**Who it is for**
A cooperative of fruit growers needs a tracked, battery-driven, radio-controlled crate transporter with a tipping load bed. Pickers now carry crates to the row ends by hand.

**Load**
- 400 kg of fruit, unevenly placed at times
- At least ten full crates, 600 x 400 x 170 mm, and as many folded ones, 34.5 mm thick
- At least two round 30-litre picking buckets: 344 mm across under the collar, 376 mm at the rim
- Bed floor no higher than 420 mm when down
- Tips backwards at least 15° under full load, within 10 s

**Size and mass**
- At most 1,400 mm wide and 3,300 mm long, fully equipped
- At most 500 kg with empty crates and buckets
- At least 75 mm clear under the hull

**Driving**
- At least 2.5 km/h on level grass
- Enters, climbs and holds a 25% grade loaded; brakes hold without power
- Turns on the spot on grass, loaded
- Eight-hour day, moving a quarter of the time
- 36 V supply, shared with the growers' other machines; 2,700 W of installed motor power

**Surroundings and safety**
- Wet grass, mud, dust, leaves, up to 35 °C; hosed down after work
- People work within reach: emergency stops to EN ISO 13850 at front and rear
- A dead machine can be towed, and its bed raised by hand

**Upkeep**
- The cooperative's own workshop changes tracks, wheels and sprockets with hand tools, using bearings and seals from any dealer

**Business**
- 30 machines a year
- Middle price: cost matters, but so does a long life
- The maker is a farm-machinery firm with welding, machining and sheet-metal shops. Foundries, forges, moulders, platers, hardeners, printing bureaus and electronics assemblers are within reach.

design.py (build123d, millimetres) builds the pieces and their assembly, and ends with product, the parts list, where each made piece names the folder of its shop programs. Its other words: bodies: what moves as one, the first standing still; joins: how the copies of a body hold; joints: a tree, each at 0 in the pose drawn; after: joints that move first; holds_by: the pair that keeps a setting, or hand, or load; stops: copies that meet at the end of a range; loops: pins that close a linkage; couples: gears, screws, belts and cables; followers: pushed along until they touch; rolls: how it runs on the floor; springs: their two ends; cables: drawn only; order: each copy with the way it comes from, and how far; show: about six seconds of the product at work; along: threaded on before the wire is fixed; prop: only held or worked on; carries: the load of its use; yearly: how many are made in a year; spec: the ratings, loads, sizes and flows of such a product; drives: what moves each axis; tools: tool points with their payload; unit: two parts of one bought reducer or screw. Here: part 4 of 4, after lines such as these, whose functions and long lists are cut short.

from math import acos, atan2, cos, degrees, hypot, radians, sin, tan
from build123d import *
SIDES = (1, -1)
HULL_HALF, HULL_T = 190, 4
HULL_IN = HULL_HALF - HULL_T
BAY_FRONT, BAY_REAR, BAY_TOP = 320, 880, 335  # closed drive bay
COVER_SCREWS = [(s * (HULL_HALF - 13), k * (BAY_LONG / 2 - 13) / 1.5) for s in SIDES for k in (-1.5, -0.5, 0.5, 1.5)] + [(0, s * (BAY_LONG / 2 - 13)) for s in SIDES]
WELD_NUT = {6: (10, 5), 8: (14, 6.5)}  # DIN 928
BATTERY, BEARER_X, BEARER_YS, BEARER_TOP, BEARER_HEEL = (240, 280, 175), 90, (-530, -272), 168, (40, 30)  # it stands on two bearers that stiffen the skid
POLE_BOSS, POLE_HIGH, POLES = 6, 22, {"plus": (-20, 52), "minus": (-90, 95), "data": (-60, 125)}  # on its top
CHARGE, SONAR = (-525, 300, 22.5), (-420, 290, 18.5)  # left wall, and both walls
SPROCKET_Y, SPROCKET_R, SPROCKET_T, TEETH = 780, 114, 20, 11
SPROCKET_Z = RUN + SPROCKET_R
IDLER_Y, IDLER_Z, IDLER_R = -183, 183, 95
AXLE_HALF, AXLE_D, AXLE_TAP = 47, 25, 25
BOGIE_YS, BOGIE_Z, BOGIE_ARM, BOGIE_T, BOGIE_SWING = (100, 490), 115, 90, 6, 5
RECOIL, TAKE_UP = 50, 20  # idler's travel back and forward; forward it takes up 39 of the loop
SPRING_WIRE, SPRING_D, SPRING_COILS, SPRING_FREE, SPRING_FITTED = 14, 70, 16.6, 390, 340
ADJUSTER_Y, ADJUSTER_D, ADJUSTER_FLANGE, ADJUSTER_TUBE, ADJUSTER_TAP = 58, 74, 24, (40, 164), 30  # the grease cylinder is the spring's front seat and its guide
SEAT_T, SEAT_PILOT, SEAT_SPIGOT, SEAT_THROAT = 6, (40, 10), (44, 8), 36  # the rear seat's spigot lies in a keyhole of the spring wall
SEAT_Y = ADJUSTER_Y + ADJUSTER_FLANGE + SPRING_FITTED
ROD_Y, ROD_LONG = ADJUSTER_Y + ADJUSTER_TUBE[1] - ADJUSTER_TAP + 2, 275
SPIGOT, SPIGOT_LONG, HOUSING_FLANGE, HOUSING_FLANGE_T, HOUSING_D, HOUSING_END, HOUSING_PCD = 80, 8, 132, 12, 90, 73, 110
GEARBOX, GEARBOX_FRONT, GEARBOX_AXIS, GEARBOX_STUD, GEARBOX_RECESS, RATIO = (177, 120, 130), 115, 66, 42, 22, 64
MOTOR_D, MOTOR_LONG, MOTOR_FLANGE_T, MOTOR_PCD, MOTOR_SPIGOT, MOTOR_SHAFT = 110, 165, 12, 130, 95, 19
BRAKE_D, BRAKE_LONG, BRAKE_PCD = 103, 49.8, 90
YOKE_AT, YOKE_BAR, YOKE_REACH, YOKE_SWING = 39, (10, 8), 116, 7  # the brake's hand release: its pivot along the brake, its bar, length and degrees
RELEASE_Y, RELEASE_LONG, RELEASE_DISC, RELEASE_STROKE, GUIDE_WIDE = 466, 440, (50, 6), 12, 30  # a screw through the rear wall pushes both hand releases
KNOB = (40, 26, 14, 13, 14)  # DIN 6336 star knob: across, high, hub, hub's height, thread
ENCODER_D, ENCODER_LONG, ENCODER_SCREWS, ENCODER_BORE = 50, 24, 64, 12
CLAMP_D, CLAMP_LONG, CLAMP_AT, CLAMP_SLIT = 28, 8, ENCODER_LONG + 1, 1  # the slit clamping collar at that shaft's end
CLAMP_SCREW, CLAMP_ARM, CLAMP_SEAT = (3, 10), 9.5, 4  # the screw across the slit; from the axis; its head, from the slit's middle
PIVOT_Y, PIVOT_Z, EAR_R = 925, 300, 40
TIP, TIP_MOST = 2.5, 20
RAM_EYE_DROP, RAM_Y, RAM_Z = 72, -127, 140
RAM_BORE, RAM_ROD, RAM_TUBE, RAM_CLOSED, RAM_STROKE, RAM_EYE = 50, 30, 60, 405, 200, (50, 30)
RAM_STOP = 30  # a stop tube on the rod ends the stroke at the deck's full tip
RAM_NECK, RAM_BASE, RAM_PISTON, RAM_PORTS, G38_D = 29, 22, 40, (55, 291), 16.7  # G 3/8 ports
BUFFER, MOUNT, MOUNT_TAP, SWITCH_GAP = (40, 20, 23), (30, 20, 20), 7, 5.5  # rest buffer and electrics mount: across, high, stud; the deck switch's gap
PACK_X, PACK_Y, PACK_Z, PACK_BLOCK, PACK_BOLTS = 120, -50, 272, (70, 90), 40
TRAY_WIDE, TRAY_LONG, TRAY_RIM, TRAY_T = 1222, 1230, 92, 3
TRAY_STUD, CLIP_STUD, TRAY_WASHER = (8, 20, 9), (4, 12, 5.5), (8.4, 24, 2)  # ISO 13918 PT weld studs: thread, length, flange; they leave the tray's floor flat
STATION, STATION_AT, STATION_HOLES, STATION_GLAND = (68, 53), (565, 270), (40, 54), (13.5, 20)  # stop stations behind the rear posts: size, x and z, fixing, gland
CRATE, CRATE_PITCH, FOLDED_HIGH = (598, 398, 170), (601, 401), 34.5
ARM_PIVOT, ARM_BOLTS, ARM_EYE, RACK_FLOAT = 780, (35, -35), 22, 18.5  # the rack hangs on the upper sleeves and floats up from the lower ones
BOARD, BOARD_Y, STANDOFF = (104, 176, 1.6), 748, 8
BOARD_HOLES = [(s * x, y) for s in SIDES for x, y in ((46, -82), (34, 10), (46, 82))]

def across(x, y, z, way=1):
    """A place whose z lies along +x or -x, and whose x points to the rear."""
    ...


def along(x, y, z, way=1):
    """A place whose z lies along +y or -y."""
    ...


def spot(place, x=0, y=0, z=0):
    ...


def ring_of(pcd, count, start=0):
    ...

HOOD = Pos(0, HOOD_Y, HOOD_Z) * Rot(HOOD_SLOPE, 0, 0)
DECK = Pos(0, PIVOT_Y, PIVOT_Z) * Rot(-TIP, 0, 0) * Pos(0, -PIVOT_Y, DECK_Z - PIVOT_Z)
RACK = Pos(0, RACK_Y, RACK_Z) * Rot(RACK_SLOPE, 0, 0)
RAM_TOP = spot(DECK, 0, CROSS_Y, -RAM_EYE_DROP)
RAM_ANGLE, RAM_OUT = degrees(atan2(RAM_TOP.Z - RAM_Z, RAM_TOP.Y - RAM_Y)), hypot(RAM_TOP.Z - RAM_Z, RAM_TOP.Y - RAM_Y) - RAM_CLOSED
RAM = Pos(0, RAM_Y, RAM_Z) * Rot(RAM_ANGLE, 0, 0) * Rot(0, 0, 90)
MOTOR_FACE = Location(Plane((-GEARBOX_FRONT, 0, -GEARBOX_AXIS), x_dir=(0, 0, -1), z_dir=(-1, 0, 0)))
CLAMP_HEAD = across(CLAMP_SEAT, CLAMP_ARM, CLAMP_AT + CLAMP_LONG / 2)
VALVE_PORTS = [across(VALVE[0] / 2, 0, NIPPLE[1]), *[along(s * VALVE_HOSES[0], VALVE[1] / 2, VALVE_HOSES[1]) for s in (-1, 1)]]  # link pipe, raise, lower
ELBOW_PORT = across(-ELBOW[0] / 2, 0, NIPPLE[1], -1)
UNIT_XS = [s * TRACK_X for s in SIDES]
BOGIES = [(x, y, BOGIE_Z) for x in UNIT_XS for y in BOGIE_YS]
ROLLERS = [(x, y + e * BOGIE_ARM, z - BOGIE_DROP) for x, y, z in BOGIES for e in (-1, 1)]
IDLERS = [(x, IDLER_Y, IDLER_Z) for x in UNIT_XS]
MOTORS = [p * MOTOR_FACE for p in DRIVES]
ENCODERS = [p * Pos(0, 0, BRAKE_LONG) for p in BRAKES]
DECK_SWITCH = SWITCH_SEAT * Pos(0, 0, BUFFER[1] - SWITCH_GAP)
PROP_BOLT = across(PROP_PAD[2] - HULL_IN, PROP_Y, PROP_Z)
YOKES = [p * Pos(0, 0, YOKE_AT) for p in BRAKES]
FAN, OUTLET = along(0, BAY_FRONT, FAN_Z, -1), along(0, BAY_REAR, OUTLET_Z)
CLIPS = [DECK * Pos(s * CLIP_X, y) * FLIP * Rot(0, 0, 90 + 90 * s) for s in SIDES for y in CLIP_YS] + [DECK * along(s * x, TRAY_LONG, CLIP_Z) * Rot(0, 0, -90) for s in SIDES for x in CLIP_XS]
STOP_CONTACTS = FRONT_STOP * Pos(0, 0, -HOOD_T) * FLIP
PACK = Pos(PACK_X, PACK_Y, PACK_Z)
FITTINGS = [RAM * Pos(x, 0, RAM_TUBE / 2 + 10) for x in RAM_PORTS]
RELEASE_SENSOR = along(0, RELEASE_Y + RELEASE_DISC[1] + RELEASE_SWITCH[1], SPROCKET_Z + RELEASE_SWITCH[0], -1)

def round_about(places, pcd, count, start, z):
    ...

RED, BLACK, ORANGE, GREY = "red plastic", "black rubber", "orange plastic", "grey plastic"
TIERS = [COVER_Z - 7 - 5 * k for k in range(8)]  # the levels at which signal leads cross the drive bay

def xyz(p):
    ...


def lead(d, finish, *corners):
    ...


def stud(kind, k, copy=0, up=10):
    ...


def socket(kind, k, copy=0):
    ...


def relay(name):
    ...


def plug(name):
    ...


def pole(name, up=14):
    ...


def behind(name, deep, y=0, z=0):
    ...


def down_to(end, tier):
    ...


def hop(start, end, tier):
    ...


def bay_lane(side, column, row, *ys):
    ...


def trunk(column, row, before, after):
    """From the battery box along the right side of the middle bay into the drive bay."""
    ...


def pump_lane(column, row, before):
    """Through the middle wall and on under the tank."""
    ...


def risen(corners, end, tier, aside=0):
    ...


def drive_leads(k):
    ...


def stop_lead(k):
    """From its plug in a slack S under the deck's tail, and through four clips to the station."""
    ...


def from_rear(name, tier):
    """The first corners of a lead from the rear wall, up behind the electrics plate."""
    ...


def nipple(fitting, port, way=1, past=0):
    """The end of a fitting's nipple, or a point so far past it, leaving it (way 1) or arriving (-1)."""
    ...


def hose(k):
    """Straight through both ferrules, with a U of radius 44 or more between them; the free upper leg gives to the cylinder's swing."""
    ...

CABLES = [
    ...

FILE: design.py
    lead(4, RED, stud("fuse", 0, up=18), stud("fuse", 0) + (20, 20, 34), *down_to(socket("converter", 0), 6)),
    lead(4, RED, stud("fuse", 0, up=6), stud("precharge", 0)),
    lead(4, RED, stud("precharge", 1), (-112, 524, 264), (-164, 528, 264), (-168, 586, 290), stud("contactor", 1, up=4)),
    hop(socket("converter", 4), socket("precharge", 0), 2),
    lead(4, BLACK, stud("bus", 1, up=20), stud("bus", 1) + (22, -30, 36), *down_to(socket("converter", 2), 6)),
    lead(5, GREY, *risen([pole("data"), pole("data") + (-116, 0, 0), (-176, pole("data").Y, 162), *trunk(-1, -3, 20, 30), (-122, 372, 262)], plug("battery CAN"), 2)),
    lead(5, GREY, *risen([(HULL_HALF - 35, *SONAR[:2]), (134, *SONAR[:2]), (134, -262, 146), *trunk(1, -3, 30, 34)], plug("left sonar"), 1, 26)),
    lead(5, GREY, *risen([(35 - HULL_HALF, *SONAR[:2]), (-131, *SONAR[:2]), (-129, -380, 196), (-129, -312, 196), *trunk(1, 1, 35, 30)], plug("right sonar"), 1, 22)),
    lead(5, GREY, behind("key", 28, 0, -15), behind("key", 28, 0, -96), (-164, -420, 200), (-175, -385, 198), (-175, -345, 196), *trunk(-1, 1, 72, 26), (-113, 380, TIERS[3]), *down_to(socket("converter", 1), 3)),
    lead(5, GREY, spot(STOP_CONTACTS, -15, 8, 30), spot(STOP_CONTACTS, -297, 8, 30), (-131, -566, 230), (-133, -470, 224), (-167, -415, 218), (-175, -380, 216), (-175, -340, 214), *trunk(-1, 3, 68, 70), *down_to(relay("front stop"), 2)),
    lead(4, GREY, *risen([spot(RELEASE_SENSOR, z=-50), spot(RELEASE_SENSOR, z=-66), spot(RELEASE_SENSOR, 0, 34, -66), spot(RELEASE_SENSOR, 0, 34, -20)], relay("release"), 3)),
    lead(4, GREY, *from_rear("left stop", 4), (-6, 825, TIERS[4]), *down_to(relay("left stop"), 4)),
    lead(4, GREY, *from_rear("right stop", 4), (-20, 822, TIERS[4]), (-60, 600, TIERS[4]), *down_to(relay("right stop"), 4)),
    stop_lead(0),
    stop_lead(1),
    lead(5, BLACK, behind("antenna", 12), behind("antenna", 41, 10), *trunk(1, 3, 48, 70), *down_to(socket("receiver", 0), 5)),
    lead(5, BLACK, *risen([spot(PACK, -30, -12, -72), spot(PACK, -49, -12, -80), *pump_lane(-1, 1, 18), *bay_lane(1, 1, 1, 262, BAY_FRONT + 45)], plug("valves"), 2)),
    lead(5, GREY, *risen([spot(DECK_SWITCH, z=-50), spot(DECK_SWITCH, z=-80), (112, 192, 243), *bay_lane(1, -1, 1, 196, BAY_FRONT + 38)], plug("deck switch"), 1)),
    hop(socket("converter", 3), plug("supply"), 6),
    hop(relay("board"), plug("safety"), 5),
    hop(relay("coil"), socket("contactor", 0), 7),
    hop(relay("mirror"), socket("contactor", 1), 6),
    hop(relay("radio"), socket("receiver", 1), 7),
    hop(socket("receiver", 2), plug("radio"), 2),
    hop(socket("modem", 0), plug("modem"), 0),
    lead(4, BLACK, *from_rear("aerial", 0), (140, 420, TIERS[0]), *down_to(socket("modem", 1), 0)),
    lead(4, BLACK, spot(FAN, 40), spot(FAN, 40, 0, -18), spot(FAN, 40, 120, -18), (44, 400, TIERS[5]), (37, 520, TIERS[5]), (20, 604, TIERS[5]), *down_to(plug("fan"), 5)),
    hop(socket("pump contactor", 0), plug("pump"), 5),
    *drive_leads(0),
    *drive_leads(1),
    hose(0),
    hose(1),
    {"d": 10, "finish": "zinc steel", "through": [nipple(FITTINGS[0], VALVE_PORTS[0]), nipple(FITTINGS[1], ELBOW_PORT, -1)]},
]


# ---------------------------------------------------------------- bodies, joints, joins and the order of assembly

UP, DOWN, REAR, FRONT, LEFT, RIGHT = [0, 0, 1], [0, 0, -1], [0, 1, 0], [0, -1, 0], [1, 0, 0], [-1, 0, 0]
NAMES = ("left", "right")
OUTWARD = (LEFT, RIGHT)


def way_of(place, way):
    return [round(v, 5) for v in spot(place, *way) - place.position]


def n(piece, *numbers):
    return [f"{piece}-{k}" for k in numbers]


def share(piece, k, count=1):
    """The k-th set of so many copies."""
    return n(piece, *range(k * count + 1, (k + 1) * count + 1))


def shares(k, *pieces):
    return [c for piece in pieces for c in (share(piece[0], k, piece[1]) if isinstance(piece, tuple) else share(piece, k))]


def join(kind, ones, others):
    """Copy with copy, or many with one."""
    return [[a, b, kind] for a, b in zip(ones, others * len(ones) if len(others) == 1 else others)]


def put(copies, way=None, travel=60):
    step = {"put": [copies] if isinstance(copies, str) else copies}
    return {**step, "from": way, "travel": travel} if way else step


def lead_in(copies, *moves):
    """Copies that come round a corner: the moves lead from their place outward."""
    return {**put(copies), "path": [[far * v for v in way] for way, far in moves]}


def from_both(copies, travel=40):
    """Copies that alternate between the +x and the -x side."""
    return [put(copies[e::2], OUTWARD[e], travel) for e in (0, 1)]


def group(name, steps, way=None, travel=60):
    return [{"group": name, "steps": steps}, put("@" + name, way, travel)]


def wheel_parts(w):
    return shares(w, "Wheel axle", ("Wheel bearing inner ring", 2))


def wheel_rim(w):
    return [f"Roller-{w + 1}" if w < 8 else f"Idler-{w - 7}", *shares(w, ("Wheel bearing outer ring", 2), ("Wheel circlip", 2), ("Wheel seal", 2))]


def wheel_steps(w, way, travel):
    """The first bearing is pressed in by its outer ring, the axle into it against its inner ring, and the second by both rings at once."""
    rings = [shares(2 * w + e, "Wheel bearing inner ring", "Wheel bearing outer ring") for e in (0, 1)]
    steps = [put(wheel_rim(w)[0]), put(rings[1], RIGHT, 30), put(share("Wheel axle", w), LEFT, 100), put(rings[0], LEFT, 30), *from_both(share("Wheel circlip", w, 2), 20), *from_both(share("Wheel seal", w, 2), 20)]
    return group(f"wheel {w + 1}", steps, way, travel)


def bogie_steps(b):
    steps = [put(share("Bogie boss", b)), *from_both(share("Bogie plate", b, 2)), *[step for piece in ("Bogie bush", "Bogie seal", "Thrust washer") for step in from_both(share(piece, b, 2))]]
    return group(f"bogie {b + 1}", [*steps, *wheel_steps(2 * b, DOWN, 100), *wheel_steps(2 * b + 1, DOWN, 100), *from_both(share("Roller bolt", b, 4))], DOWN, 120)


def frame_steps(k):
    """Each piece is welded all round before the next one covers its seams."""
    out = OUTWARD[k]
    return [put(share("Mount stub", k, 2), out), put(shares(k, "Doubler", "Mount pad"), out, 170), put(share("Nose tie", k), out), put(share("Inner cheek", k), out, 140), put(share("Frame cheek", k), out),
            put(shares(k, "Spring wall", ("Bogie stop", 4)), DOWN, 160), put(share("Frame top", k), UP, 220)]


def track_unit_steps(k):
    """The spring is caged in a press; the track's pull then keeps its seat in the keyhole."""
    out, inward = OUTWARD[k], OUTWARD[1 - k]
    cage = [put(share("Adjuster barrel", k)), put(share("Tension rod", k), REAR), *[put(copy, REAR, 140) for copy in n("Recoil nut", k + 1, k + 3)], put(share("Recoil spring", k), REAR, 400),
            *[put(share(piece, k), REAR, 70) for piece in ("Spring seat", "Tension nut", "Jam nut")]]
    fork = [put(share("Fork", k)), put(share("Adjuster ram", k), REAR), put(share("Ram bolt", k), FRONT, 150)]
    outer, inner = (shares(2 * k + e, "Slide bush", "Idler bolt") for e in (k, 1 - k))
    return [{"group": f"{NAMES[k]} spring", "steps": cage}, lead_in(f"@{NAMES[k]} spring", (FRONT, SEAT_SPIGOT[1] + 1), (DOWN, 160)), *group(f"{NAMES[k]} fork", fork, FRONT, 340),
            *wheel_steps(8 + k, FRONT, 160), *[put(copy, out, 50) for copy in outer], *[lead_in(copy, (inward, 90), (UP, 300)) for copy in inner],
            *bogie_steps(2 * k), *bogie_steps(2 * k + 1), put(share("Bogie pin", k, 2), out, 140), put(share("Bogie pin screw", k, 2), out, 20),
            put(share("Saddle", k), UP), put(share("Saddle screw", k, 2), out, 40), put(share("Slider", k), UP), put(share("Slider screw", k, 2), UP)]


def drive_steps(k):
    out, inward = OUTWARD[k], OUTWARD[1 - k]
    drive = [put(shares(k, "Gearbox case", "Gearbox output", "Gearbox input")), put(shares(k, "Motor stator", "Motor rotor"), FRONT), put(share("Motor screw", k, 4), FRONT, 40),
             put(shares(k, "Brake body", "Brake disc", "Brake lever"), FRONT, 90), put(share("Brake screw", k, 3), FRONT, 80), put(shares(k, "Encoder body", "Encoder disc"), FRONT, 40), put(share("Encoder screw", k, 2), FRONT, 20),
             put(share("Collar screw", k), way_of(ENCODERS[k] * CLAMP_HEAD, UP), 30)]
    bearings = [shares(2 * k + e, "Taper bearing outer ring", "Taper bearing inner ring") for e in (0, 1)]
    axle = [put(share("Axle housing", k)), put(share("Flange gasket", k), inward, 30), put(bearings[0], inward), put(bearings[1], out), put(share("Drive shaft", k), out, 190), put(share("Shaft nut", k), inward, 120), put(share("Shaft seal", k), out),
            put(shares(k, "Gearbox key", "Hub key"), REAR, 20)]
    return [{"group": f"{NAMES[k]} drive", "steps": drive}, lead_in(f"@{NAMES[k]} drive", (UP, 40), (inward, 25), (UP, 260)),
            *group(f"{NAMES[k]} axle", axle, out, 230), put(share("Bonded seal", k, 4), out), put(share("Housing screw", k, 4), out), put(share("Hub", k), out), put(share("End washer", k), out), put(share("Hub bolt", k), out),
            put(share("Sprocket", k), out, 80), put(share("Sprocket bolt", k, 6), out)]


def side_joints(k):
    side, x = NAMES[k], UNIT_XS[k]
    joints = [
        {"name": f"{side} track", "type": "hinge", "on": "hull", "moves": f"{side} sprocket", "at": [x, SPROCKET_Y, SPROCKET_Z], "axis": LEFT},
        {"name": f"{side} motor", "type": "hinge", "on": "hull", "moves": f"{side} rotor", "at": xyz(MOTORS[k].position), "axis": FRONT},
        {"name": f"{side} recoil", "type": "slide", "on": "hull", "moves": f"{side} fork", "at": list(IDLERS[k]), "axis": REAR, "range": [0, RECOIL]},
        {"name": f"{side} idler", "type": "hinge", "on": f"{side} fork", "moves": f"{side} idler", "at": list(IDLERS[k]), "axis": LEFT},
        {"name": f"{side} yoke", "type": "hinge", "on": "hull", "moves": f"{side} yoke", "at": xyz(YOKES[k].position), "axis": (UP, DOWN)[k], "range": [0, YOKE_SWING]},
    ]
    for b in (2 * k, 2 * k + 1):
        joints.append({"name": f"bogie {b + 1}", "type": "hinge", "on": "hull", "moves": f"bogie {b + 1}", "at": list(BOGIES[b]), "axis": LEFT, "range": [-BOGIE_SWING, BOGIE_SWING], "holds_by": "load"})
        joints += [{"name": f"roller {w + 1}", "type": "hinge", "on": f"bogie {b + 1}", "moves": f"roller {w + 1}", "at": list(ROLLERS[w]), "axis": LEFT} for w in (2 * b, 2 * b + 1)]
    return joints


def side_bodies(k):
    side = NAMES[k]
    return {
        f"{side} sprocket": shares(k, "Sprocket", ("Sprocket bolt", 6), "Hub", "End washer", "Hub bolt", "Hub key", "Gearbox key", "Drive shaft", "Shaft nut", ("Taper bearing inner ring", 2), "Gearbox output"),
        f"{side} rotor": shares(k, "Motor rotor", "Gearbox input", "Brake disc", "Encoder disc", "Collar screw"),
        f"{side} yoke": share("Brake lever", k),
        f"{side} fork": [*shares(k, "Fork", ("Slide bush", 2), ("Idler bolt", 2), "Ram bolt", "Adjuster ram", "Adjuster barrel", "Tension rod", "Tension nut", "Jam nut"), *n("Recoil nut", k + 1, k + 3), *wheel_parts(8 + k)],
        f"{side} idler": wheel_rim(8 + k),
        **{f"bogie {b + 1}": [*shares(b, "Bogie boss", ("Bogie plate", 2), ("Bogie bush", 2), ("Bogie seal", 2), ("Thrust washer", 2), ("Roller bolt", 4)), *wheel_parts(2 * b), *wheel_parts(2 * b + 1)] for b in (2 * k, 2 * k + 1)},
        **{f"roller {w + 1}": wheel_rim(w) for w in range(4 * k, 4 * k + 4)},
    }


def made(name, material, finish):
    return {name: {"folder": name.lower().replace(" ", "_"), "material": material, "finish": finish}}


def bought(name, what, material, finish, grams, *threads, **more):
    return {name: {"bought": what, "material": material, "finish": finish, "grams": grams, **({"threads": list(threads)} if threads else {}), **more}}


def thread(male, d, pitch, place, start, end):
    return {"male": male, "d": d, "pitch": pitch, "from": xyz(spot(place, z=start)), "to": xyz(spot(place, z=end))}


HERE = Location()
S235, S355, C45, CRMO, INOX = "mild steel S235", "structural steel S355", "steel C45", "alloy steel 42CrMo4", "stainless steel 304"
PAINT, ZINC, GALVANISED, GREEN = "black paint", "zinc steel", "#b9c4c8 zinc steel", "#08a845 plastic"

MADE = [
    *[(name, S235, PAINT) for name in ("Front wall", "Battery wall", "Middle wall", "Drive wall", "Rear wall", "Cover frame", "Battery tray", "Cover", "Frame top", "Battery bearer", "Release guide")],
    *[(name, S355, PAINT) for name in ("Hull tub", "Doubler", "Hinge ear", "Ledge", "Lashing eye", "Floor lug", "Hinge boss", "Rack pad", "Prop pad", "Frame cheek", "Inner cheek", "Fork", "Spring wall", "Bogie stop",
                                       "Mount stub", "Mount pad", "Nose tie", "Bogie boss", "Bogie plate")],
    *[(name, S235, GALVANISED) for name in ("Deck sheet", "Deck beam", "Tray", "Tray runner", "Front post", "Rear post")],
    *[(name, S355, GALVANISED) for name in ("Deck rib", "Hinge lug", "Cylinder lug")],
    *[(name, INOX, "stainless steel") for name in ("Left rack arm", "Right rack arm", "Rack cradle", "Rack stop", "Rack shoe")],
    *[(name, C45, ZINC) for name in ("Wheel axle", "Spring seat", "Axle housing", "Hub")],
    *[(name, CRMO, ZINC) for name in ("Bogie pin", "Pivot pin", "Cylinder pin")],
    ("Battery strap", S235, ZINC), ("Saddle", S235, ZINC), ("End washer", S355, ZINC), ("Release disc", S235, ZINC),
    *[(name, S235, "dark grey paint") for name in ("Bucket rail", "Bucket ring", "Ring arm")],
    *[(name, "foam", "black rubber") for name in ("Strap pad", "Cover gasket")],  # closed-cell EPDM
    ("Flange gasket", "card", "card"),  # oil- and waterproof fibre jointing
    ("Rail foot", S355, "dark grey paint"), ("Battery pad", "rubber EPDM", "black rubber"), ("Hood", "steel DC01", "#ffd000 paint"), ("Roller", C45, PAINT), ("Idler", "ductile iron", "#8a7a30 paint"), ("Sprocket", CRMO, PAINT), ("Drive shaft", CRMO, "blackened steel"),
    ("Deck prop", S355, "red paint"), ("Slide bush", "phosphor bronze", "bronze"), ("Recoil spring", "spring steel", PAINT), ("Slider", "HDPE", "black plastic"), ("Electrics plate", "aluminium 5052-H32", "aluminium"), ("Vehicle board", "FR4", "green"),
]
STANDARD = {
    "ISO7380 M5x12": ["Saddle screw"], "ISO7380 M6x12": ["Strap screw"], "ISO7380 M6x16": ["Hood screw"],
    "ISO4017 M5x12": ["Cover screw"],  # a ring spanner turns the rear ones under the tipped deck
    "ISO4017 M8x16": ["Rail bolt"], "ISO4017 M10x20": ["Roller bolt", "Pack bolt"], "ISO4017 M10x35": ["Idler bolt"],
    "ISO4017 M10x40": ["Sprocket bolt"], "ISO4017 M12x25": ["Rack bolt", "Prop bolt", "Ram bolt"], "ISO4017 M16x40": ["Hub bolt"],
    "ISO4762 M3x6": ["Board screw"], "ISO4762 M3x10": ["Collar screw"], "ISO4762 M4x10": ["Encoder screw", "Unit screw"], "ISO4762 M4x12": ["Filter screw"], "ISO4762 M5x10": ["Bogie pin screw"], "ISO4762 M5x12": ["Pivot pin screw"], "ISO4762 M5x16": ["Slider screw"],
    "ISO4762 M5x60": ["Brake screw"], "ISO4762 M6x16": ["Stop bolt"], "ISO4762 M8x12": ["Plate screw"], "ISO4762 M8x25": ["Motor screw"], "ISO4762 M10x40": ["Housing screw"],
    "ISO10511 M4": ["Clip nut"], "ISO7040 M6": ["Stop nut"], "ISO7040 M8": ["Tray nut"], "ISO4032 M8": ["Pole nut", "Disc nut"], "NYLON M5": ["Sealing washer"],
    "ISO4032 M20": ["Tension nut"], "ISO4035 M20": ["Jam nut", "Recoil nut"], f"ROD M20x{ROD_LONG}": ["Tension rod"], f"ROD M8x{RELEASE_LONG}": ["Release screw"],
}
GEARBOX_NAME = "bevel-helical gearbox 64:1, 450 N m, efficiency 0.94, hollow shaft 35, input flange 110"
MOTOR_NAME = "brushless motor 36 V 1100 W, 3000 rpm, 4000 rpm with field weakening, 3.5 N m rated, 7 N m peak, Hall sensors, IP65"
BRAKE_NAME = "spring-applied brake 8 N m, 24 V, bore 19, 103 x 49.8, flange, with hand release"
ENCODER_NAME = "incremental encoder 1024 lines, 5 V, through hollow shaft 12 with clamping collar"
TAPER_NAME = "taper roller bearing 32008, 40 x 68 x 19"
BALL_NAME = "sealed ball bearing 6204-2RS, 20 x 47 x 14"
ADJUSTER_NAME = "grease track adjuster, ram 22 with foot 50 x 8, stroke 80, 400 bar, with wiper and fill and release valve, tail M20"
FAN_NAME = "filter fan 24 V 7 W, 120 mm, 185 m3/h free, with mat, IP54"
RAM_NAME = "hydraulic cylinder 50/30 x 200, eye ends for 25 mm pins, 180 bar, with a 30 mm stop tube"
PACK_NAME = "hydraulic power pack 36 V 500 W, 2.2 l/min, relief 80 bar and 30 bar for lowering, 4/3 valve 24 V with manual override, emergency hand pump, 1.5 l tank"
STOP_NAME = "emergency stop button 22 mm, 40 mm head, twist release, 2 NC 24 V 6 A"
STATION_NAME = "emergency stop station 68 x 68, 40 mm head, twist release, 2 NC 24 V 6 A, with cable gland, IP65"
KEY_NAME = "panel key switch 22 mm, maintained, 1 NO 48 V 6 A"
ISOLATOR_NAME = "battery isolator switch 48 V 250 A, 22 mm, with lockable knob"
SOCKET_NAME = "charging socket 2 poles 48 V 25 A, 22 mm, fused, with cap"
BUCKET_NAME = "picking bucket 30 l with handle"
BARREL, BLOCK = thread(True, 22, 1.5, HERE, -14, -0.5), thread(False, 22, 1.5, HERE, 0, 12)
G38 = thread(True, G38_D, 1.337, HERE, -10, 0)
BOUGHT = [
    bought("Track", "endless rubber track belt 150 x 72 x 37 with steel cords and core bars", "rubber", "#303236 rubber", 21000),
    bought("Gearbox case", GEARBOX_NAME, "cast iron", "grey paint", 6500, *[thread(False, 10, 1.5, Pos(x, y), 0, -20) for x, y in ring_of(HOUSING_PCD, 4, 45)],
           *[thread(False, 8, 1.25, p, 0, -18) for p in round_about([MOTOR_FACE], MOTOR_PCD, 4, 45, 0)], *[thread(False, 8, 1.25, along(GEARBOX_STUD, s * GEARBOX[1] / 2, -GEARBOX_AXIS, s), 0, -MOUNT[2] - 2) for s in SIDES]),
    bought("Gearbox output", GEARBOX_NAME, "steel", "steel", 2800),
    bought("Gearbox input", GEARBOX_NAME, "steel", "steel", 400),
    bought("Motor stator", MOTOR_NAME, "aluminium, iron and copper", "black paint", 4600, *[thread(False, 5, 0.8, Pos(x, y), MOTOR_LONG, MOTOR_LONG - 14) for x, y in ring_of(BRAKE_PCD, 3, 60)]),
    bought("Motor rotor", MOTOR_NAME, "steel", "steel", 2400),
    bought("Brake body", BRAKE_NAME, S235, ZINC, 1790, *[thread(False, 4, 0.7, Pos(x, y), BRAKE_LONG, BRAKE_LONG - 10) for x, y in ring_of(ENCODER_SCREWS, 2, 90)]),
    bought("Brake lever", BRAKE_NAME, S235, ZINC, 90),
    bought("Release knob", "star knob 40, M8 threaded bush, DIN 6336", "PA6", "red plastic", 20, thread(False, 8, 1.25, HERE, 0, KNOB[4])),
    bought("Brake disc", BRAKE_NAME, "steel hub, aluminium disc with linings", "black linings", 144),
    bought("Encoder body", ENCODER_NAME, "aluminium", "aluminium", 110),
    bought("Encoder disc", ENCODER_NAME, "steel", "steel", 65, thread(False, CLAMP_SCREW[0], 0.5, CLAMP_HEAD, -CLAMP_SEAT - CLAMP_SLIT / 2, -CLAMP_SEAT - CLAMP_ARM)),
    bought("Taper bearing outer ring", TAPER_NAME, "bearing steel 100Cr6", "ground steel", 89),
    bought("Taper bearing inner ring", TAPER_NAME, "bearing steel 100Cr6", "ground steel", 181),
    bought("Shaft seal", "rotary shaft seal 50 x 72 x 8, type AS, nbr", "rubber", "black rubber", 37),
    bought("Wheel bearing inner ring", BALL_NAME, "bearing steel 100Cr6", "ground steel", 35),
    bought("Wheel bearing outer ring", BALL_NAME, "bearing steel 100Cr6", "ground steel", 71),
    bought("Wheel seal", "rotary shaft seal 20 x 47 x 7, type AS, nbr", "rubber", "black rubber", 18),
    bought("Bogie seal", "wiper seal for pivot pins 20 x 28 x 4, nbr", "rubber", "black rubber", 3),
    bought("Thrust washer", "plain bearing thrust washer 20 x 36 x 1.5", "POM", "grey plastic", 2),
    bought("Adjuster barrel", ADJUSTER_NAME, "steel", ZINC, 1650, thread(False, 20, 2.5, HERE, ADJUSTER_TUBE[1], ADJUSTER_TUBE[1] - ADJUSTER_TAP)),
    bought("Adjuster ram", ADJUSTER_NAME, "steel, hard chromed", "chrome", 660, thread(False, 12, 1.75, HERE, 0, AXLE_TAP)),
    bought("Shaft nut", "self-locking slotted shaft nut M40x1.5, 58 x 9", "steel", "steel", 85, thread(False, 40, 1.5, HERE, 0, 9)),
    bought("Gearbox key", "parallel key DIN 6885 A 10 x 8 x 70", C45, "steel", 43),
    bought("Hub key", "parallel key DIN 6885 A 10 x 8 x 45", C45, "steel", 27),
    bought("Hinge bush", "wrapped composite bush 25 x 28 x 25", "mild steel strip with sintered bronze and PTFE lining", "tin-plated steel", 23),
    bought("Bogie bush", "wrapped composite bush 20 x 23 x 25", "mild steel strip with sintered bronze and PTFE lining", "tin-plated steel", 19),
    bought("Wheel circlip", "bore circlip DIN 472 47 x 1.75, groove 49.5 x 1.85", "spring steel", "blackened spring steel", 6),
    bought("Cylinder barrel", RAM_NAME, "steel", "grey paint", 3833, *[thread(False, G38_D, 1.337, Pos(x, 0), 40, 28) for x in RAM_PORTS]),
    bought("Cylinder rod", RAM_NAME, "steel, hard chromed", "chrome", 2712),
    bought("Holding valve", "double counterbalance valve, pilot ratio 4.5, banjo mounted on G 3/8, three G 1/4 ports, 250 bar", "steel", ZINC, 750, G38),
    bought("Port elbow", "hydraulic elbow G 3/8 to G 1/4, 250 bar", "steel", ZINC, 90, G38),
    bought("Power pack", PACK_NAME, "aluminium", "light grey paint", 6700, *[thread(False, 10, 1.5, across(HULL_IN - PACK_X, s * PACK_BOLTS / 2, 0), 0, -20) for s in SIDES]),
    bought("Oil tank", PACK_NAME, "HDPE", "#e6e2dc plastic", 1700),
    bought("Rest buffer", "rubber stop buffer 40 x 20, stud M8 x 23", "rubber", "black rubber", 55, thread(True, 8, 1.25, HERE, -BUFFER[2], 0)),
    bought("Plate mount", "rubber buffer mount 30 x 20 M8, stud 20 mm and tapped hole", "rubber", "black rubber", 44, thread(True, 8, 1.25, HERE, -MOUNT[2], 0), thread(False, 8, 1.25, HERE, MOUNT[1], MOUNT[1] - MOUNT_TAP)),
    bought("Battery", "lithium-ion NMC battery 36 V 100 Ah, 150 A, sealed IP67, with protection board, thermistors and CAN", "steel case", "dark blue paint", 22000,
           thread(True, 8, 1.25, Pos(*POLES["plus"], BATTERY[2]), POLE_BOSS, POLE_HIGH)),
    bought("Terminal fuse", "double battery terminal fuse holder M8 with cube fuses 150 A and 30 A, 58 V", "tinned copper and PA6", "red plastic", 130),
    bought("Branch fuse", "bolt-down fuse 30 A 58 V in holder", "PA6", "red plastic", 140),
    bought("Contactor", "DC contactor 200 A 48 V, coil 24 V, with mirror contact", "PA6", "black plastic", 400),
    bought("Pump contactor", "DC contactor 80 A 48 V, coil 24 V", "PA6", "black plastic", 350),
    bought("Precharge relay", "precharge relay 48 V 10 A, coil 24 V, with 10 ohm PTC resistor in series, sealed", "PA6", "black plastic", 70),
    bought("Minus bar", "bus bar 250 A, three M8 studs", "PA6", "black plastic", 180),
    bought("Converter", "DC-DC converter 36 V to 24 V 150 W, fused input, remote on", "aluminium", "aluminium", 300),
    bought("Safety relay", "two-channel safety relay 24 V, four safety contacts 6 A, monitored reset with contactor feedback", "PA6", "yellow plastic", 260),
    bought("Radio receiver", "radio remote control receiver 24 V, CAN, two stop contacts and a start contact", "PC", "grey plastic", 200),
    bought("Modem", "LTE service modem 24 V, CAN, with antenna socket", "PC", "grey plastic", 90),
    bought("Motor controller", "brushless motor controller 36 V, 40 A rated, 80 A peak, CAN, safe torque off, IP65", "aluminium", "black anodised aluminium", 900),
    bought("Standoff", "hexagon standoff M3 x 8, male and female", "brass", "nickel", 2, thread(True, 3, 0.5, HERE, -6, 0), thread(False, 3, 0.5, HERE, STANDOFF, STANDOFF - 6)),
    bought("Stop button", STOP_NAME, "PA6", "red plastic", 25, BARREL),
    bought("Stop contacts", STOP_NAME, "PA6", "yellow plastic", 25, BLOCK),
    bought("Rear stop box", STATION_NAME, "ABS", "yellow plastic", 125, thread(False, 22, 1.5, HERE, STATION[1], STATION[1] - 16)),
    bought("Rear stop button", STATION_NAME, "PA6", "red plastic", 28, BARREL),
    bought("Stop socket", "M12 panel socket with its keyed cable plug, 4 poles 60 V 4 A, IP67", "brass and PA6", "black plastic", 30, thread(True, 12, 1, HERE, -16, -0.5)),
    bought("Cable clip", "short nylon cable clamp, loop 5, hole 4.5", "PA6", "black plastic", 1),
    bought("Fan frame", FAN_NAME, "ABS", "black plastic", 330),
    bought("Fan rotor", FAN_NAME, "PBT", "black plastic", 124),
    bought("Outlet filter", "outlet vent 125 x 125 with louvres and filter mat, IP54", "ABS", "black plastic", 90),
    bought("Key switch", KEY_NAME, "zinc alloy", "chrome", 36, BARREL),
    bought("Key contacts", KEY_NAME, "PA6", "grey plastic", 18, BLOCK),
    bought("Isolator knob", ISOLATOR_NAME, "PA6", "red plastic", 40, BARREL),
    bought("Isolator", ISOLATOR_NAME, "PA6", "black plastic", 190, BLOCK),
    bought("Charging socket", SOCKET_NAME, "PA6", "black plastic", 35, BARREL),
    bought("Socket shell", SOCKET_NAME, "PA6", "black plastic", 25, BLOCK),
    bought("Antenna", "puck antenna 868 MHz, M12 stud", "ASA", "black plastic", 45, thread(True, 12, 1, HERE, -16, -0.5)),
    bought("Modem antenna", "puck antenna LTE, M12 stud", "ASA", "black plastic", 45, thread(True, 12, 1, HERE, -16, -0.5)),
    bought("Sonar", "ultrasonic distance sensor M18, 24 V, 0.2 to 2 m, IP67", "PBT", "black plastic", 35, thread(True, 18, 1, HERE, -35, -0.5)),
    bought("Deck switch", "inductive proximity sensor M12, 24 V, 8 mm, IP67", "brass", "nickel", 25, thread(True, 12, 1, HERE, -50, 0)),
    bought("Release switch", "fail-safe inductive sensor M12, 24 V, two safety outputs, on from 0.5 to 4 mm, surely off at 6 mm, IP67", "brass", "nickel", 30, thread(True, 12, 1, HERE, -50, 0)),
    bought("Sonar nut", "sensor lock nut M18x1", "brass", "nickel", 8, thread(False, 18, 1, HERE, 0, 4)),
    bought("Sensor nut", "sensor lock nut M12x1", "brass", "nickel", 4, thread(False, 12, 1, HERE, 0, 4)),
    bought("Large cable entry", "snap-in cable entry grommet, 8 ways for two 10 mm and six 5 mm cables, IP65", "rubber", "black rubber", 35),
    bought("Small cable entry", "snap-in cable entry grommet, 4 ways for two 6 mm and two 5 mm cables, IP65", "rubber", "black rubber", 20),
    bought("Hood grommet", "rubber grommet 6 x 9 x 12 for 2 mm sheet, EPDM", "rubber", "black rubber", 1),
    bought("Hood nut", "square weld nut DIN 928 M6, unplated", "steel", PAINT, 3, thread(False, 6, 1, HERE, 0, WELD_NUT[6][1])),
    bought("Release nut", "square weld nut DIN 928 M8, unplated", "steel", PAINT, 7, thread(False, 8, 1.25, HERE, 0, WELD_NUT[8][1])),
    bought("Tray stud", "weld stud M8 x 20, ISO 13918 PT, steel 4.8", S235, ZINC, 7, thread(True, 8, 1.25, HERE, 2, TRAY_STUD[1])),
    bought("Clip stud", "weld stud M4 x 12, ISO 13918 PT, steel 4.8", S235, ZINC, 1, thread(True, 4, 0.7, HERE, 2, CLIP_STUD[1])),
    bought("Tray washer", "large washer ISO7093 M8, 24 x 2", "steel", ZINC, 6),
    *[bought(name, "large washer ISO7093 M12, 37 x 3", "steel", ZINC, 22) for name in ("Rack washer", "Prop washer")],
    bought("Rack sleeve", "spacer sleeve 13 x 20 x 6", INOX, "stainless steel", 9),
    bought("Prop sleeve", "spacer sleeve 13 x 20 x 9", INOX, "stainless steel", 13),
    bought("Shim", "support ring 25 x 35 x 2, DIN 988", "steel", ZINC, 7),
    bought("Cover spacer", "spacer sleeve 5.3 x 8 x 4", "steel", ZINC, 1),
    bought("Bonded seal", "bonded seal M10, 10.7 x 16 x 1.5, nitrile, 400 bar", "steel", ZINC, 1),
    bought("Rail plug", "ribbed tube plug 40 x 20 x 3", "LDPE", "light grey plastic", 5),
    bought("Stacking crate", "stacking fruit crate 600 x 400 x 170", "PP", GREEN, 1400, prop=True),
    bought("Folding crate", "folding fruit crate 600 x 400 x 170, open", "PP", GREEN, 1500, prop=True),
    bought("Folded crate", "folding fruit crate 600 x 400 x 170, folded", "PP", GREEN, 1500, prop=True),
    bought("Bucket", BUCKET_NAME, "PP", "#f2efe6 plastic", 950, prop=True),
    bought("Bucket handle", BUCKET_NAME, "PP", "black plastic", 40, prop=True),
]

TUB = ["Hull tub-1"]
WALLS = ["Drive wall-1", "Rear wall-1", "Front wall-1", "Battery wall-1"]
JOINS = [
    # MIG fillet welds; the stainless rack is TIG welded
    *join("weld", [*WALLS, "Cover frame-1", "Middle wall-1", *shares(0, "Prop pad", "Release guide", ("Battery bearer", 2), ("Ledge", 4), ("Doubler", 2), ("Mount pad", 2), ("Mount stub", 4), ("Nose tie", 2), ("Floor lug", 2), ("Hinge boss", 2), ("Rack pad", 2))], TUB),
    *join("weld", n("Battery bearer", 1, 2), ["Front wall-1"]), *join("weld", n("Battery bearer", 1, 2), ["Battery tray-1"]), ["Release nut-1", "Rear wall-1", "weld"],
    *join("weld", share("Ledge", 0, 4), ["Drive wall-1"]), *join("weld", n("Hinge ear", 1, 2), ["Rear wall-1"]), *join("weld", n("Hinge ear", 1, 2), n("Hinge boss", 1, 2)),
    *join("weld", n("Hood nut", 1, 2), ["Battery wall-1"]), *join("weld", n("Hood nut", 3, 4), ["Front wall-1"]),
    *join("weld", WALLS[:2], ["Cover frame-1"]), *join("weld", n("Lashing eye", 1, 2), ["Rear wall-1"]), *join("weld", n("Lashing eye", 3, 4), ["Front wall-1"]),
    *[j for k in (0, 1) for cheek, e in (("Frame cheek", k), ("Inner cheek", 1 - k)) for j in join("weld", [*shares(k, "Frame top", "Spring wall", ("Mount stub", 2)), *share("Bogie stop", k, 4)[e::2]], share(cheek, k))],
    *[j for k in (0, 1) for j in join("weld", share("Mount stub", k, 2), shares(k, "Mount pad", "Doubler")) + join("weld", shares(k, "Spring wall", "Nose tie"), shares(k, "Frame top", "Inner cheek"))],
    *[j for b in range(4) for j in join("weld", share("Bogie plate", b, 2), share("Bogie boss", b)) + join("press", shares(b, ("Bogie bush", 2), ("Bogie seal", 2)), share("Bogie boss", b))],
    *join("weld", [*n("Deck rib", 1, 2), "Deck beam-1", *n("Hinge lug", 1, 2)], ["Deck sheet-1"]), *join("weld", [*n("Deck rib", 1, 2), *n("Cylinder lug", 1, 2)], ["Deck beam-1"]),
    *join("weld", shares(0, ("Front post", 2), ("Rear post", 2), ("Tray runner", 2)), ["Tray-1"]), *[["Tray-1", stud, "weld"] for stud in shares(0, ("Tray stud", 4), ("Clip stud", len(CLIPS)))],
    *join("weld", n("Clip stud", 9, 10, 11, 12), n("Rear post", 1, 1, 2, 2)),
    *join("weld", shares(0, ("Bucket ring", 3), ("Ring arm", 6), ("Rail foot", 2)), ["Bucket rail-1"]), *join("weld", share("Ring arm", 0, 6), n("Bucket ring", 1, 1, 2, 2, 3, 3)),
    *join("weld", ["Left rack arm-1", "Right rack arm-1"], ["Rack cradle-1"]), *join("weld", n("Rack shoe", 1, 2), ["Left rack arm-1", "Right rack arm-1"]),
    *join("press", n("Hinge bush", 1, 2), n("Hinge boss", 1, 2)), *join("press", n("Rail plug", 1, 2), ["Bucket rail-1"]),
    *[j for w in range(10) for j in join("press", share("Wheel bearing inner ring", w, 2), share("Wheel axle", w)) + join("press", shares(w, ("Wheel bearing outer ring", 2), ("Wheel seal", 2)), wheel_rim(w)[:1])
      + join("snap", share("Wheel circlip", w, 2), wheel_rim(w)[:1])],
    *[j for k in (0, 1) for j in join("press", shares(k, ("Taper bearing outer ring", 2), "Shaft seal"), share("Axle housing", k)) + join("press", shares(k, ("Taper bearing inner ring", 2), "Hub"), share("Drive shaft", k))],
    *join("clamp", n("Encoder disc", 1, 2), n("Motor rotor", 1, 2)),  # the encoder slides on, and its collar's screw is tightened once its body is screwed to the brake
    ["Oil tank-1", "Power pack-1", "press"],  # as sold, on an O-ring and under a band clamp
    ["Strap pad-1", "Battery strap-1", "glue"],  # the foam is self-adhesive
    *join("snap", shares(0, ("Large cable entry", 3), ("Small cable entry", 2)), ["Battery wall-1", *["Drive wall-1", "Middle wall-1"] * 2]),
    *join("snap", share("Hood grommet", 0, 4), ["Hood-1"]),
    *join("rests", share("Stacking crate", 0, 6), ["Tray-1"]), *join("rests", share("Folding crate", 0, 6), share("Stacking crate", 0, 6)), *join("rests", n("Bucket", 1, 2), n("Bucket ring", 1, 3)),
    *[j for k in (0, 1) for j in join("rests", share("Folded crate", k, 6), ["Rack cradle-1", *share("Folded crate", k, 6)[:-1]])],
]

LEAN, DECK_UP, DECK_DOWN, DECK_REAR, RACK_UP = way_of(HOOD, UP), way_of(DECK, UP), way_of(DECK, DOWN), way_of(DECK, REAR), way_of(RACK, UP)
SHELF_UNITS = shares(0, ("Branch fuse", 2), "Contactor", "Pump contactor", "Precharge relay", "Minus bar", "Converter", "Safety relay", "Radio receiver", "Modem", ("Motor controller", 2))
# Each weldment is coated before anything is fitted to it. Taper bearings, and the rooms behind the seals of wheels and bogies, are packed with grease. Every screw in a tapped hole goes in
# with medium thread locker; the joins don't list it
# Each pair of the cylinder's lugs is welded on a 25 mm mandrel with a 35 mm spacer, which the order doesn't list
ORDER = [
    put(TUB), *group("front wall", [put("Front wall-1"), put(n("Hood nut", 3, 4), way_of(HOOD, REAR), 20)], FRONT, 350), put(n("Battery bearer", 1, 2), UP, 360), put("Battery tray-1", UP, 360),
    put([*n("Rack pad", 1, 2), "Prop pad-1"], UP, 260), put([*n("Floor lug", 1, 2), "Middle wall-1", "Release guide-1"], UP, 260),
    put("Drive wall-1", UP, 280), *group("rear wall", [put("Rear wall-1"), put("Release nut-1", FRONT, 20)], UP, 280), put(share("Ledge", 0, 4), UP, 200),
    *group("battery wall", [put("Battery wall-1"), put(n("Hood nut", 1, 2), way_of(HOOD, FRONT), 20)], LEAN, 360),
    put("Cover frame-1", UP), put(shares(0, ("Lashing eye", 2), ("Hinge ear", 2)), REAR, 100), put(n("Lashing eye", 3, 4), FRONT), *from_both(n("Hinge boss", 1, 2)), *frame_steps(0), *frame_steps(1),
    *from_both(n("Hinge bush", 1, 2)), *track_unit_steps(0), *track_unit_steps(1),
    *group("release switch", [put("Release switch-1"), put("Sensor nut-7", FRONT, 30)], REAR, 30), lead_in("Sensor nut-8", (FRONT, 30), (UP, 300)),
    put("Release screw-1", REAR, 440), *[lead_in(copy, (FRONT, 30), (UP, 300)) for copy in ("Disc nut-1", "Release disc-1")], put("Release knob-1", REAR),
    *drive_steps(0), *drive_steps(1),
    lead_in(["Fan frame-1", "Fan rotor-1"], (FRONT, 70), (UP, 300)), lead_in(share("Filter screw", 0, 4), (FRONT, 80), (UP, 300)), put("Outlet filter-1", REAR), put(share("Filter screw", 1, 4), REAR),
    put([*n("Stop socket", 1, 2), "Modem antenna-1"], REAR), *[lead_in(copy, (FRONT, 22), (way, 60), (UP, 200)) for copy, way in zip(n("Sensor nut", 4, 5, 6), (RIGHT, LEFT, RIGHT))],
    put("Large cable entry-1", way_of(HOOD, REAR), 20), put([*n("Large cable entry", 2, 3), *n("Small cable entry", 1, 2)], FRONT, 20),
    put(["Key switch-1", "Isolator knob-1", "Antenna-1", "Sonar-2"], RIGHT, 50), put(["Charging socket-1", "Sonar-1"], LEFT, 50),
    put(["Key contacts-1", "Isolator-1", "Sensor nut-1", "Sonar nut-2"], LEFT, 40), put(["Socket shell-1", "Sonar nut-1"], RIGHT, 40),
    put("Battery pad-1", UP, 360), put("Battery-1", UP, 360), *group("strap", [put("Battery strap-1"), put("Strap pad-1", DOWN)], UP, 140), *from_both(n("Strap screw", 1, 2)), put("Terminal fuse-1", UP), put("Pole nut-1", UP),
    *group("hood", [put("Hood-1"), put(n("Hood grommet", 1, 2), way_of(HOOD, REAR), 20), put(n("Hood grommet", 3, 4), way_of(HOOD, FRONT), 20), put("Stop button-1", LEAN, 30), put("Stop contacts-1", way_of(HOOD, DOWN))], LEAN, 80),
    put(n("Hood screw", 1, 2), way_of(HOOD, REAR), 20), put(n("Hood screw", 3, 4), way_of(HOOD, FRONT), 20),
    *group("deck switch", [put("Deck switch-1"), put("Sensor nut-2", UP, 30)], UP), lead_in("Sensor nut-3", (DOWN, 40), (RIGHT, 60), (UP, 200)), put(n("Rest buffer", 1, 2), UP, 30),
    put("Deck prop-1", UP, 100), *[lead_in(copy, (LEFT, 40), (UP, 200)) for copy in ("Prop sleeve-1", "Prop washer-1", "Prop bolt-1")],
    *group("cylinder", [put(["Cylinder barrel-1", "Cylinder rod-1"]), put(["Holding valve-1", "Port elbow-1"], way_of(RAM, UP), 30)], UP, 280),
    lead_in(n("Shim", 1, 2), (FRONT, 60), (UP, 300)), lead_in("Cylinder pin-1", (LEFT, 70), (UP, 300)), lead_in("Pivot pin screw-3", (LEFT, 20), (UP, 300)),
    put(["Power pack-1", "Oil tank-1"], UP, 200), put(n("Pack bolt", 1, 2), LEFT, 30),
    put(share("Plate mount", 0, 4), UP, 30),
    *group("electrics", [put("Electrics plate-1"), put(SHELF_UNITS, UP), put(share("Unit screw", 0, 2 * len(SHELF_UNITS)), UP), put(share("Standoff", 0, len(BOARD_HOLES)), UP), put("Vehicle board-1", UP), put(share("Board screw", 0, len(BOARD_HOLES)), UP)], UP, 130),
    put(share("Plate screw", 0, 4), UP), put("Cover gasket-1", UP), put(share("Cover spacer", 0, len(COVER_SCREWS)), UP), put("Cover-1", UP),
    *[put(share(piece, 0, len(COVER_SCREWS)), UP) for piece in ("Sealing washer", "Cover screw")],
    *[{"put": [track], "in_place": "wound"} for track in n("Track", 1, 2)],  # each endless track is levered over its wheels with the adjuster's grease let out
    *group("deck", [put("Deck sheet-1"), put("Deck beam-1", DECK_DOWN), put(n("Deck rib", 1, 2), DECK_DOWN, 100), put(shares(0, ("Hinge lug", 2), ("Cylinder lug", 2)), DECK_DOWN, 100)], UP, 150),
    put(n("Shim", 3, 4), DOWN), *[lead_in(f"Pivot pin-{k + 1}", (OUTWARD[1 - k], 60), (REAR, 24), (DOWN, 60), (REAR, 400)) for k in (0, 1)], put("Pivot pin screw-1", RIGHT, 20), put("Pivot pin screw-2", LEFT, 20),
    lead_in("Cylinder pin-2", (RIGHT, 55), (FRONT, 400), (UP, 200)), lead_in("Pivot pin screw-4", (RIGHT, 30), (FRONT, 400), (UP, 200)),
    *group("tray", [put("Tray-1"), put(shares(0, ("Front post", 2), ("Rear post", 2)), DECK_UP, 100), put(shares(0, ("Tray runner", 2), ("Tray stud", 4), ("Clip stud", 4)), DECK_DOWN), put(n("Clip stud", *range(5, 13)), DECK_REAR)], DECK_UP),
    *[put(share(piece, 0, 4), DECK_DOWN, 20) for piece in ("Tray washer", "Tray nut", "Cable clip", "Clip nut")],
    put(share("Cable clip", 1, 4), DECK_REAR, 20), *[put(shares(k, "Rear stop box", "Rear stop button"), DECK_REAR) for k in (0, 1)], put(n("Clip nut", *range(5, 13)), DECK_REAR, 70),
    *group("rail", [put("Bucket rail-1"), put(n("Bucket ring", 1, 2, 3), DECK_REAR), put(share("Ring arm", 0, 6), DECK_UP), put(n("Rail foot", 1, 2), way_of(DECK, FRONT)), *from_both(n("Rail plug", 1, 2))], DECK_REAR),
    put(n("Rail bolt", 1, 2), way_of(DECK, FRONT)),
    *group("rack", [put("Rack cradle-1"), put(["Left rack arm-1", "Right rack arm-1"], way_of(RACK, DOWN)), put(n("Rack shoe", 1, 2), way_of(RACK, DOWN)), put("Rack stop-1", RACK_UP), put(n("Stop bolt", 1, 2), RACK_UP), put(n("Stop nut", 1, 2), way_of(RACK, DOWN), 20)], way_of(RACK, FRONT), 260),
    *[put(share(piece, k, 2), OUTWARD[k]) for k in (0, 1) for piece in ("Rack sleeve", "Rack washer", "Rack bolt")],
    put(share("Stacking crate", 0, 6), DECK_UP, 650), put(share("Folding crate", 0, 6), DECK_UP, 500), *[put(shares(k, "Bucket", "Bucket handle"), DECK_UP, 400) for k in (0, 1)],
    *[put(n("Folded crate", k, k + 6), RACK_UP, 350) for k in range(1, 7)],
]

RELEASE_TURN = round(360 * RELEASE_STROKE / 1.25)

product = {
    "name": "Tracked orchard crate transporter",
    "yearly": 30,
    "pieces": {name: piece for entry in [*[made(*m) for m in MADE], *[{name: {"bought": what}} for what, names in STANDARD.items() for name in names], *BOUGHT] for name, piece in entry.items()},
    "bodies": {
        "hull": TUB,
        **side_bodies(0),
        **side_bodies(1),
        "deck": [*shares(0, "Deck sheet", ("Deck rib", 2), "Deck beam", ("Hinge lug", 2), ("Cylinder lug", 2), "Tray", ("Tray runner", 2), ("Front post", 2), ("Rear post", 2), ("Tray stud", 4), ("Tray washer", 4), ("Tray nut", 4),
                         ("Clip stud", 12), ("Clip nut", 12), ("Cable clip", 8), ("Rear stop box", 2), ("Rear stop button", 2), "Bucket rail", ("Bucket ring", 3), ("Ring arm", 6),
                         ("Rail plug", 2), ("Rail bolt", 2), ("Rail foot", 2), ("Stacking crate", 6), ("Folding crate", 6), ("Bucket", 2), ("Bucket handle", 2)), *n("Pivot pin", 1, 2), "Cylinder pin-2", *n("Pivot pin screw", 1, 2, 4)],
        "cylinder": ["Cylinder barrel-1", "Holding valve-1", "Port elbow-1"],
        "rod": ["Cylinder rod-1"],
        "rack": shares(0, "Left rack arm", "Right rack arm", "Rack cradle", "Rack stop", ("Rack shoe", 2), ("Stop bolt", 2), ("Stop nut", 2), ("Folded crate", 12)),
        "prop": ["Deck prop-1"],
        "release": shares(0, "Release screw", "Release disc", "Disc nut", "Release knob"),
        "fan": ["Fan rotor-1"],
    },
    "joins": JOINS,
    "joints": [
        *side_joints(0),
        *side_joints(1),
        {"name": "tip", "type": "hinge", "on": "hull", "moves": "deck", "at": [0, PIVOT_Y, PIVOT_Z], "axis": RIGHT, "range": [-TIP, TIP_MOST - TIP]},
        {"name": "cylinder swing", "type": "hinge", "on": "hull", "moves": "cylinder", "at": [0, RAM_Y, RAM_Z], "axis": LEFT},
        {"name": "stroke", "type": "slide", "on": "cylinder", "moves": "rod", "at": xyz(RAM_TOP), "axis": way_of(RAM, LEFT), "range": [-round(RAM_OUT, 1), round(RAM_STROKE - RAM_STOP - RAM_OUT, 1)]},
        {"name": "rack float", "type": "hinge", "on": "hull", "moves": "rack", "at": xyz(spot(RACK, 0, ARM_PIVOT, ARM_BOLTS[0])), "axis": RIGHT, "range": [0, RACK_FLOAT], "holds_by": "load"},
        {"name": "prop", "type": "hinge", "on": "hull", "moves": "prop", "at": xyz(PROP_BOLT.position), "axis": RIGHT, "range": [0, 90 + TIP_MOST], "after": {"tip": TIP_MOST - TIP}, "holds_by": "hand"},
        {"name": "brake release", "type": "screw", "on": "hull", "moves": "release", "at": [0, BAY_REAR, SPROCKET_Z], "axis": FRONT, "pitch": 1.25, "range": [0, RELEASE_TURN]},
        {"name": "fan", "type": "hinge", "on": "hull", "moves": "fan", "at": xyz(FAN.position), "axis": FRONT},
    ],
    "loops": [{"between": ["rod", "deck"], "at": xyz(RAM_TOP), "axis": LEFT}],
    "stops": [
        {"joint": "tip", "at": -TIP, "between": ["Deck beam-1", "Rest buffer-1"]},
        *[{"joint": f"{NAMES[k]} recoil", "at": 0, "between": shares(k, "Tension nut", "Spring seat")} for k in (0, 1)],
        *[{"joint": f"{NAMES[k]} recoil", "at": RECOIL, "between": [f"Recoil nut-{k + 3}", f"Spring seat-{k + 1}"]} for k in (0, 1)],
        *[{"joint": f"bogie {b + 1}", "at": s * BOGIE_SWING, "between": [f"Bogie plate-{2 * b + 1}", f"Bogie stop-{2 * b + 1}"]} for b in range(4) for s in SIDES],
        *[{"joint": "rack float", "at": at, "between": ["Left rack arm-1", "Rack sleeve-2"]} for at in (0, RACK_FLOAT)],
        {"joint": "prop", "at": 0, "between": ["Deck prop-1", "Middle wall-1"]},
        {"joint": "prop", "at": 90 + TIP_MOST, "between": ["Deck prop-1", "Deck beam-1"]},
        {"joint": "brake release", "at": 0, "between": ["Disc nut-1", "Release guide-1"]},
        {"joint": "brake release", "at": RELEASE_TURN, "between": ["Release knob-1", "Rear wall-1"]},
    ],
    "followers": [{"joint": f"{NAMES[k]} yoke", "between": [f"Brake lever-{k + 1}", "Release disc-1"], "toward": -1} for k in (0, 1)],
    "couples": [
        *[{"follows": f"{NAMES[k]} motor", "drive": f"{NAMES[k]} track", "ratio": SIDES[k] * RATIO, "between": shares(k, "Gearbox input", "Gearbox output"), "unit": True} for k in (0, 1)],
        *[{"follows": f"{NAMES[k]} idler", "drive": f"{NAMES[k]} track", "between": shares(k, "Idler", "Sprocket"), "belt": f"Track-{k + 1}"} for k in (0, 1)],
        *[{"follows": f"roller {w + 1}", "drive": f"{NAMES[w // 4]} track", "between": [*share("Roller", w), *share("Sprocket", w // 4)], "belt": f"Track-{w // 4 + 1}"} for w in range(8)],
    ],
    "springs": [{"copy": f"Recoil spring-{k + 1}", "from": ["hull", [x, SEAT_Y, IDLER_Z]], "to": [f"{NAMES[k]} fork", [x, SEAT_Y - SPRING_FITTED, IDLER_Z]]} for k, x in enumerate(UNIT_XS)],
    "rolls": {"along": FRONT, "wheels": [["left track", "Sprocket-1"], ["right track", "Sprocket-2"]]},  # each sprocket rolls on its track, at the cords' radius of 126
    "drives": [
        *[{"joint": f"{NAMES[k]} track", "by": shares(k, "Motor stator", "Motor rotor"), "rated": 210, "peak": 420, "speed": 375, "brake": True} for k in (0, 1)],
        # 62 and 80 bar on a bore of 50, at the least lever of 0.25 m; 2.2 l/min tips it fully in 8.4 s; the counterbalance valve is its brake, both ways
        {"joint": "tip", "by": ["Cylinder barrel-1", "Cylinder rod-1"], "rated": 3000, "peak": 3700, "speed": 2.4, "brake": True},
    ],
    "tools": [{"on": "Tray-1", "at": xyz(spot(DECK, 0, TRAY_LONG / 2, TRAY_T + CRATE[2])), "payload_kg": 400}],
    "carries": [{"on": ["Tray-1"], "newtons": 3924}],
    "cables": CABLES,
    "order": ORDER,
    "show": [
        {"move": {"roll": 900}, "seconds": 2},
        {"move": {"tip": TIP_MOST - TIP}, "seconds": 2},
        {"move": {"tip": 0, "roll": 0}, "seconds": 2},
    ],
    "spec": {"grams": 442000, "volts": 36, "watts": 2700},
}
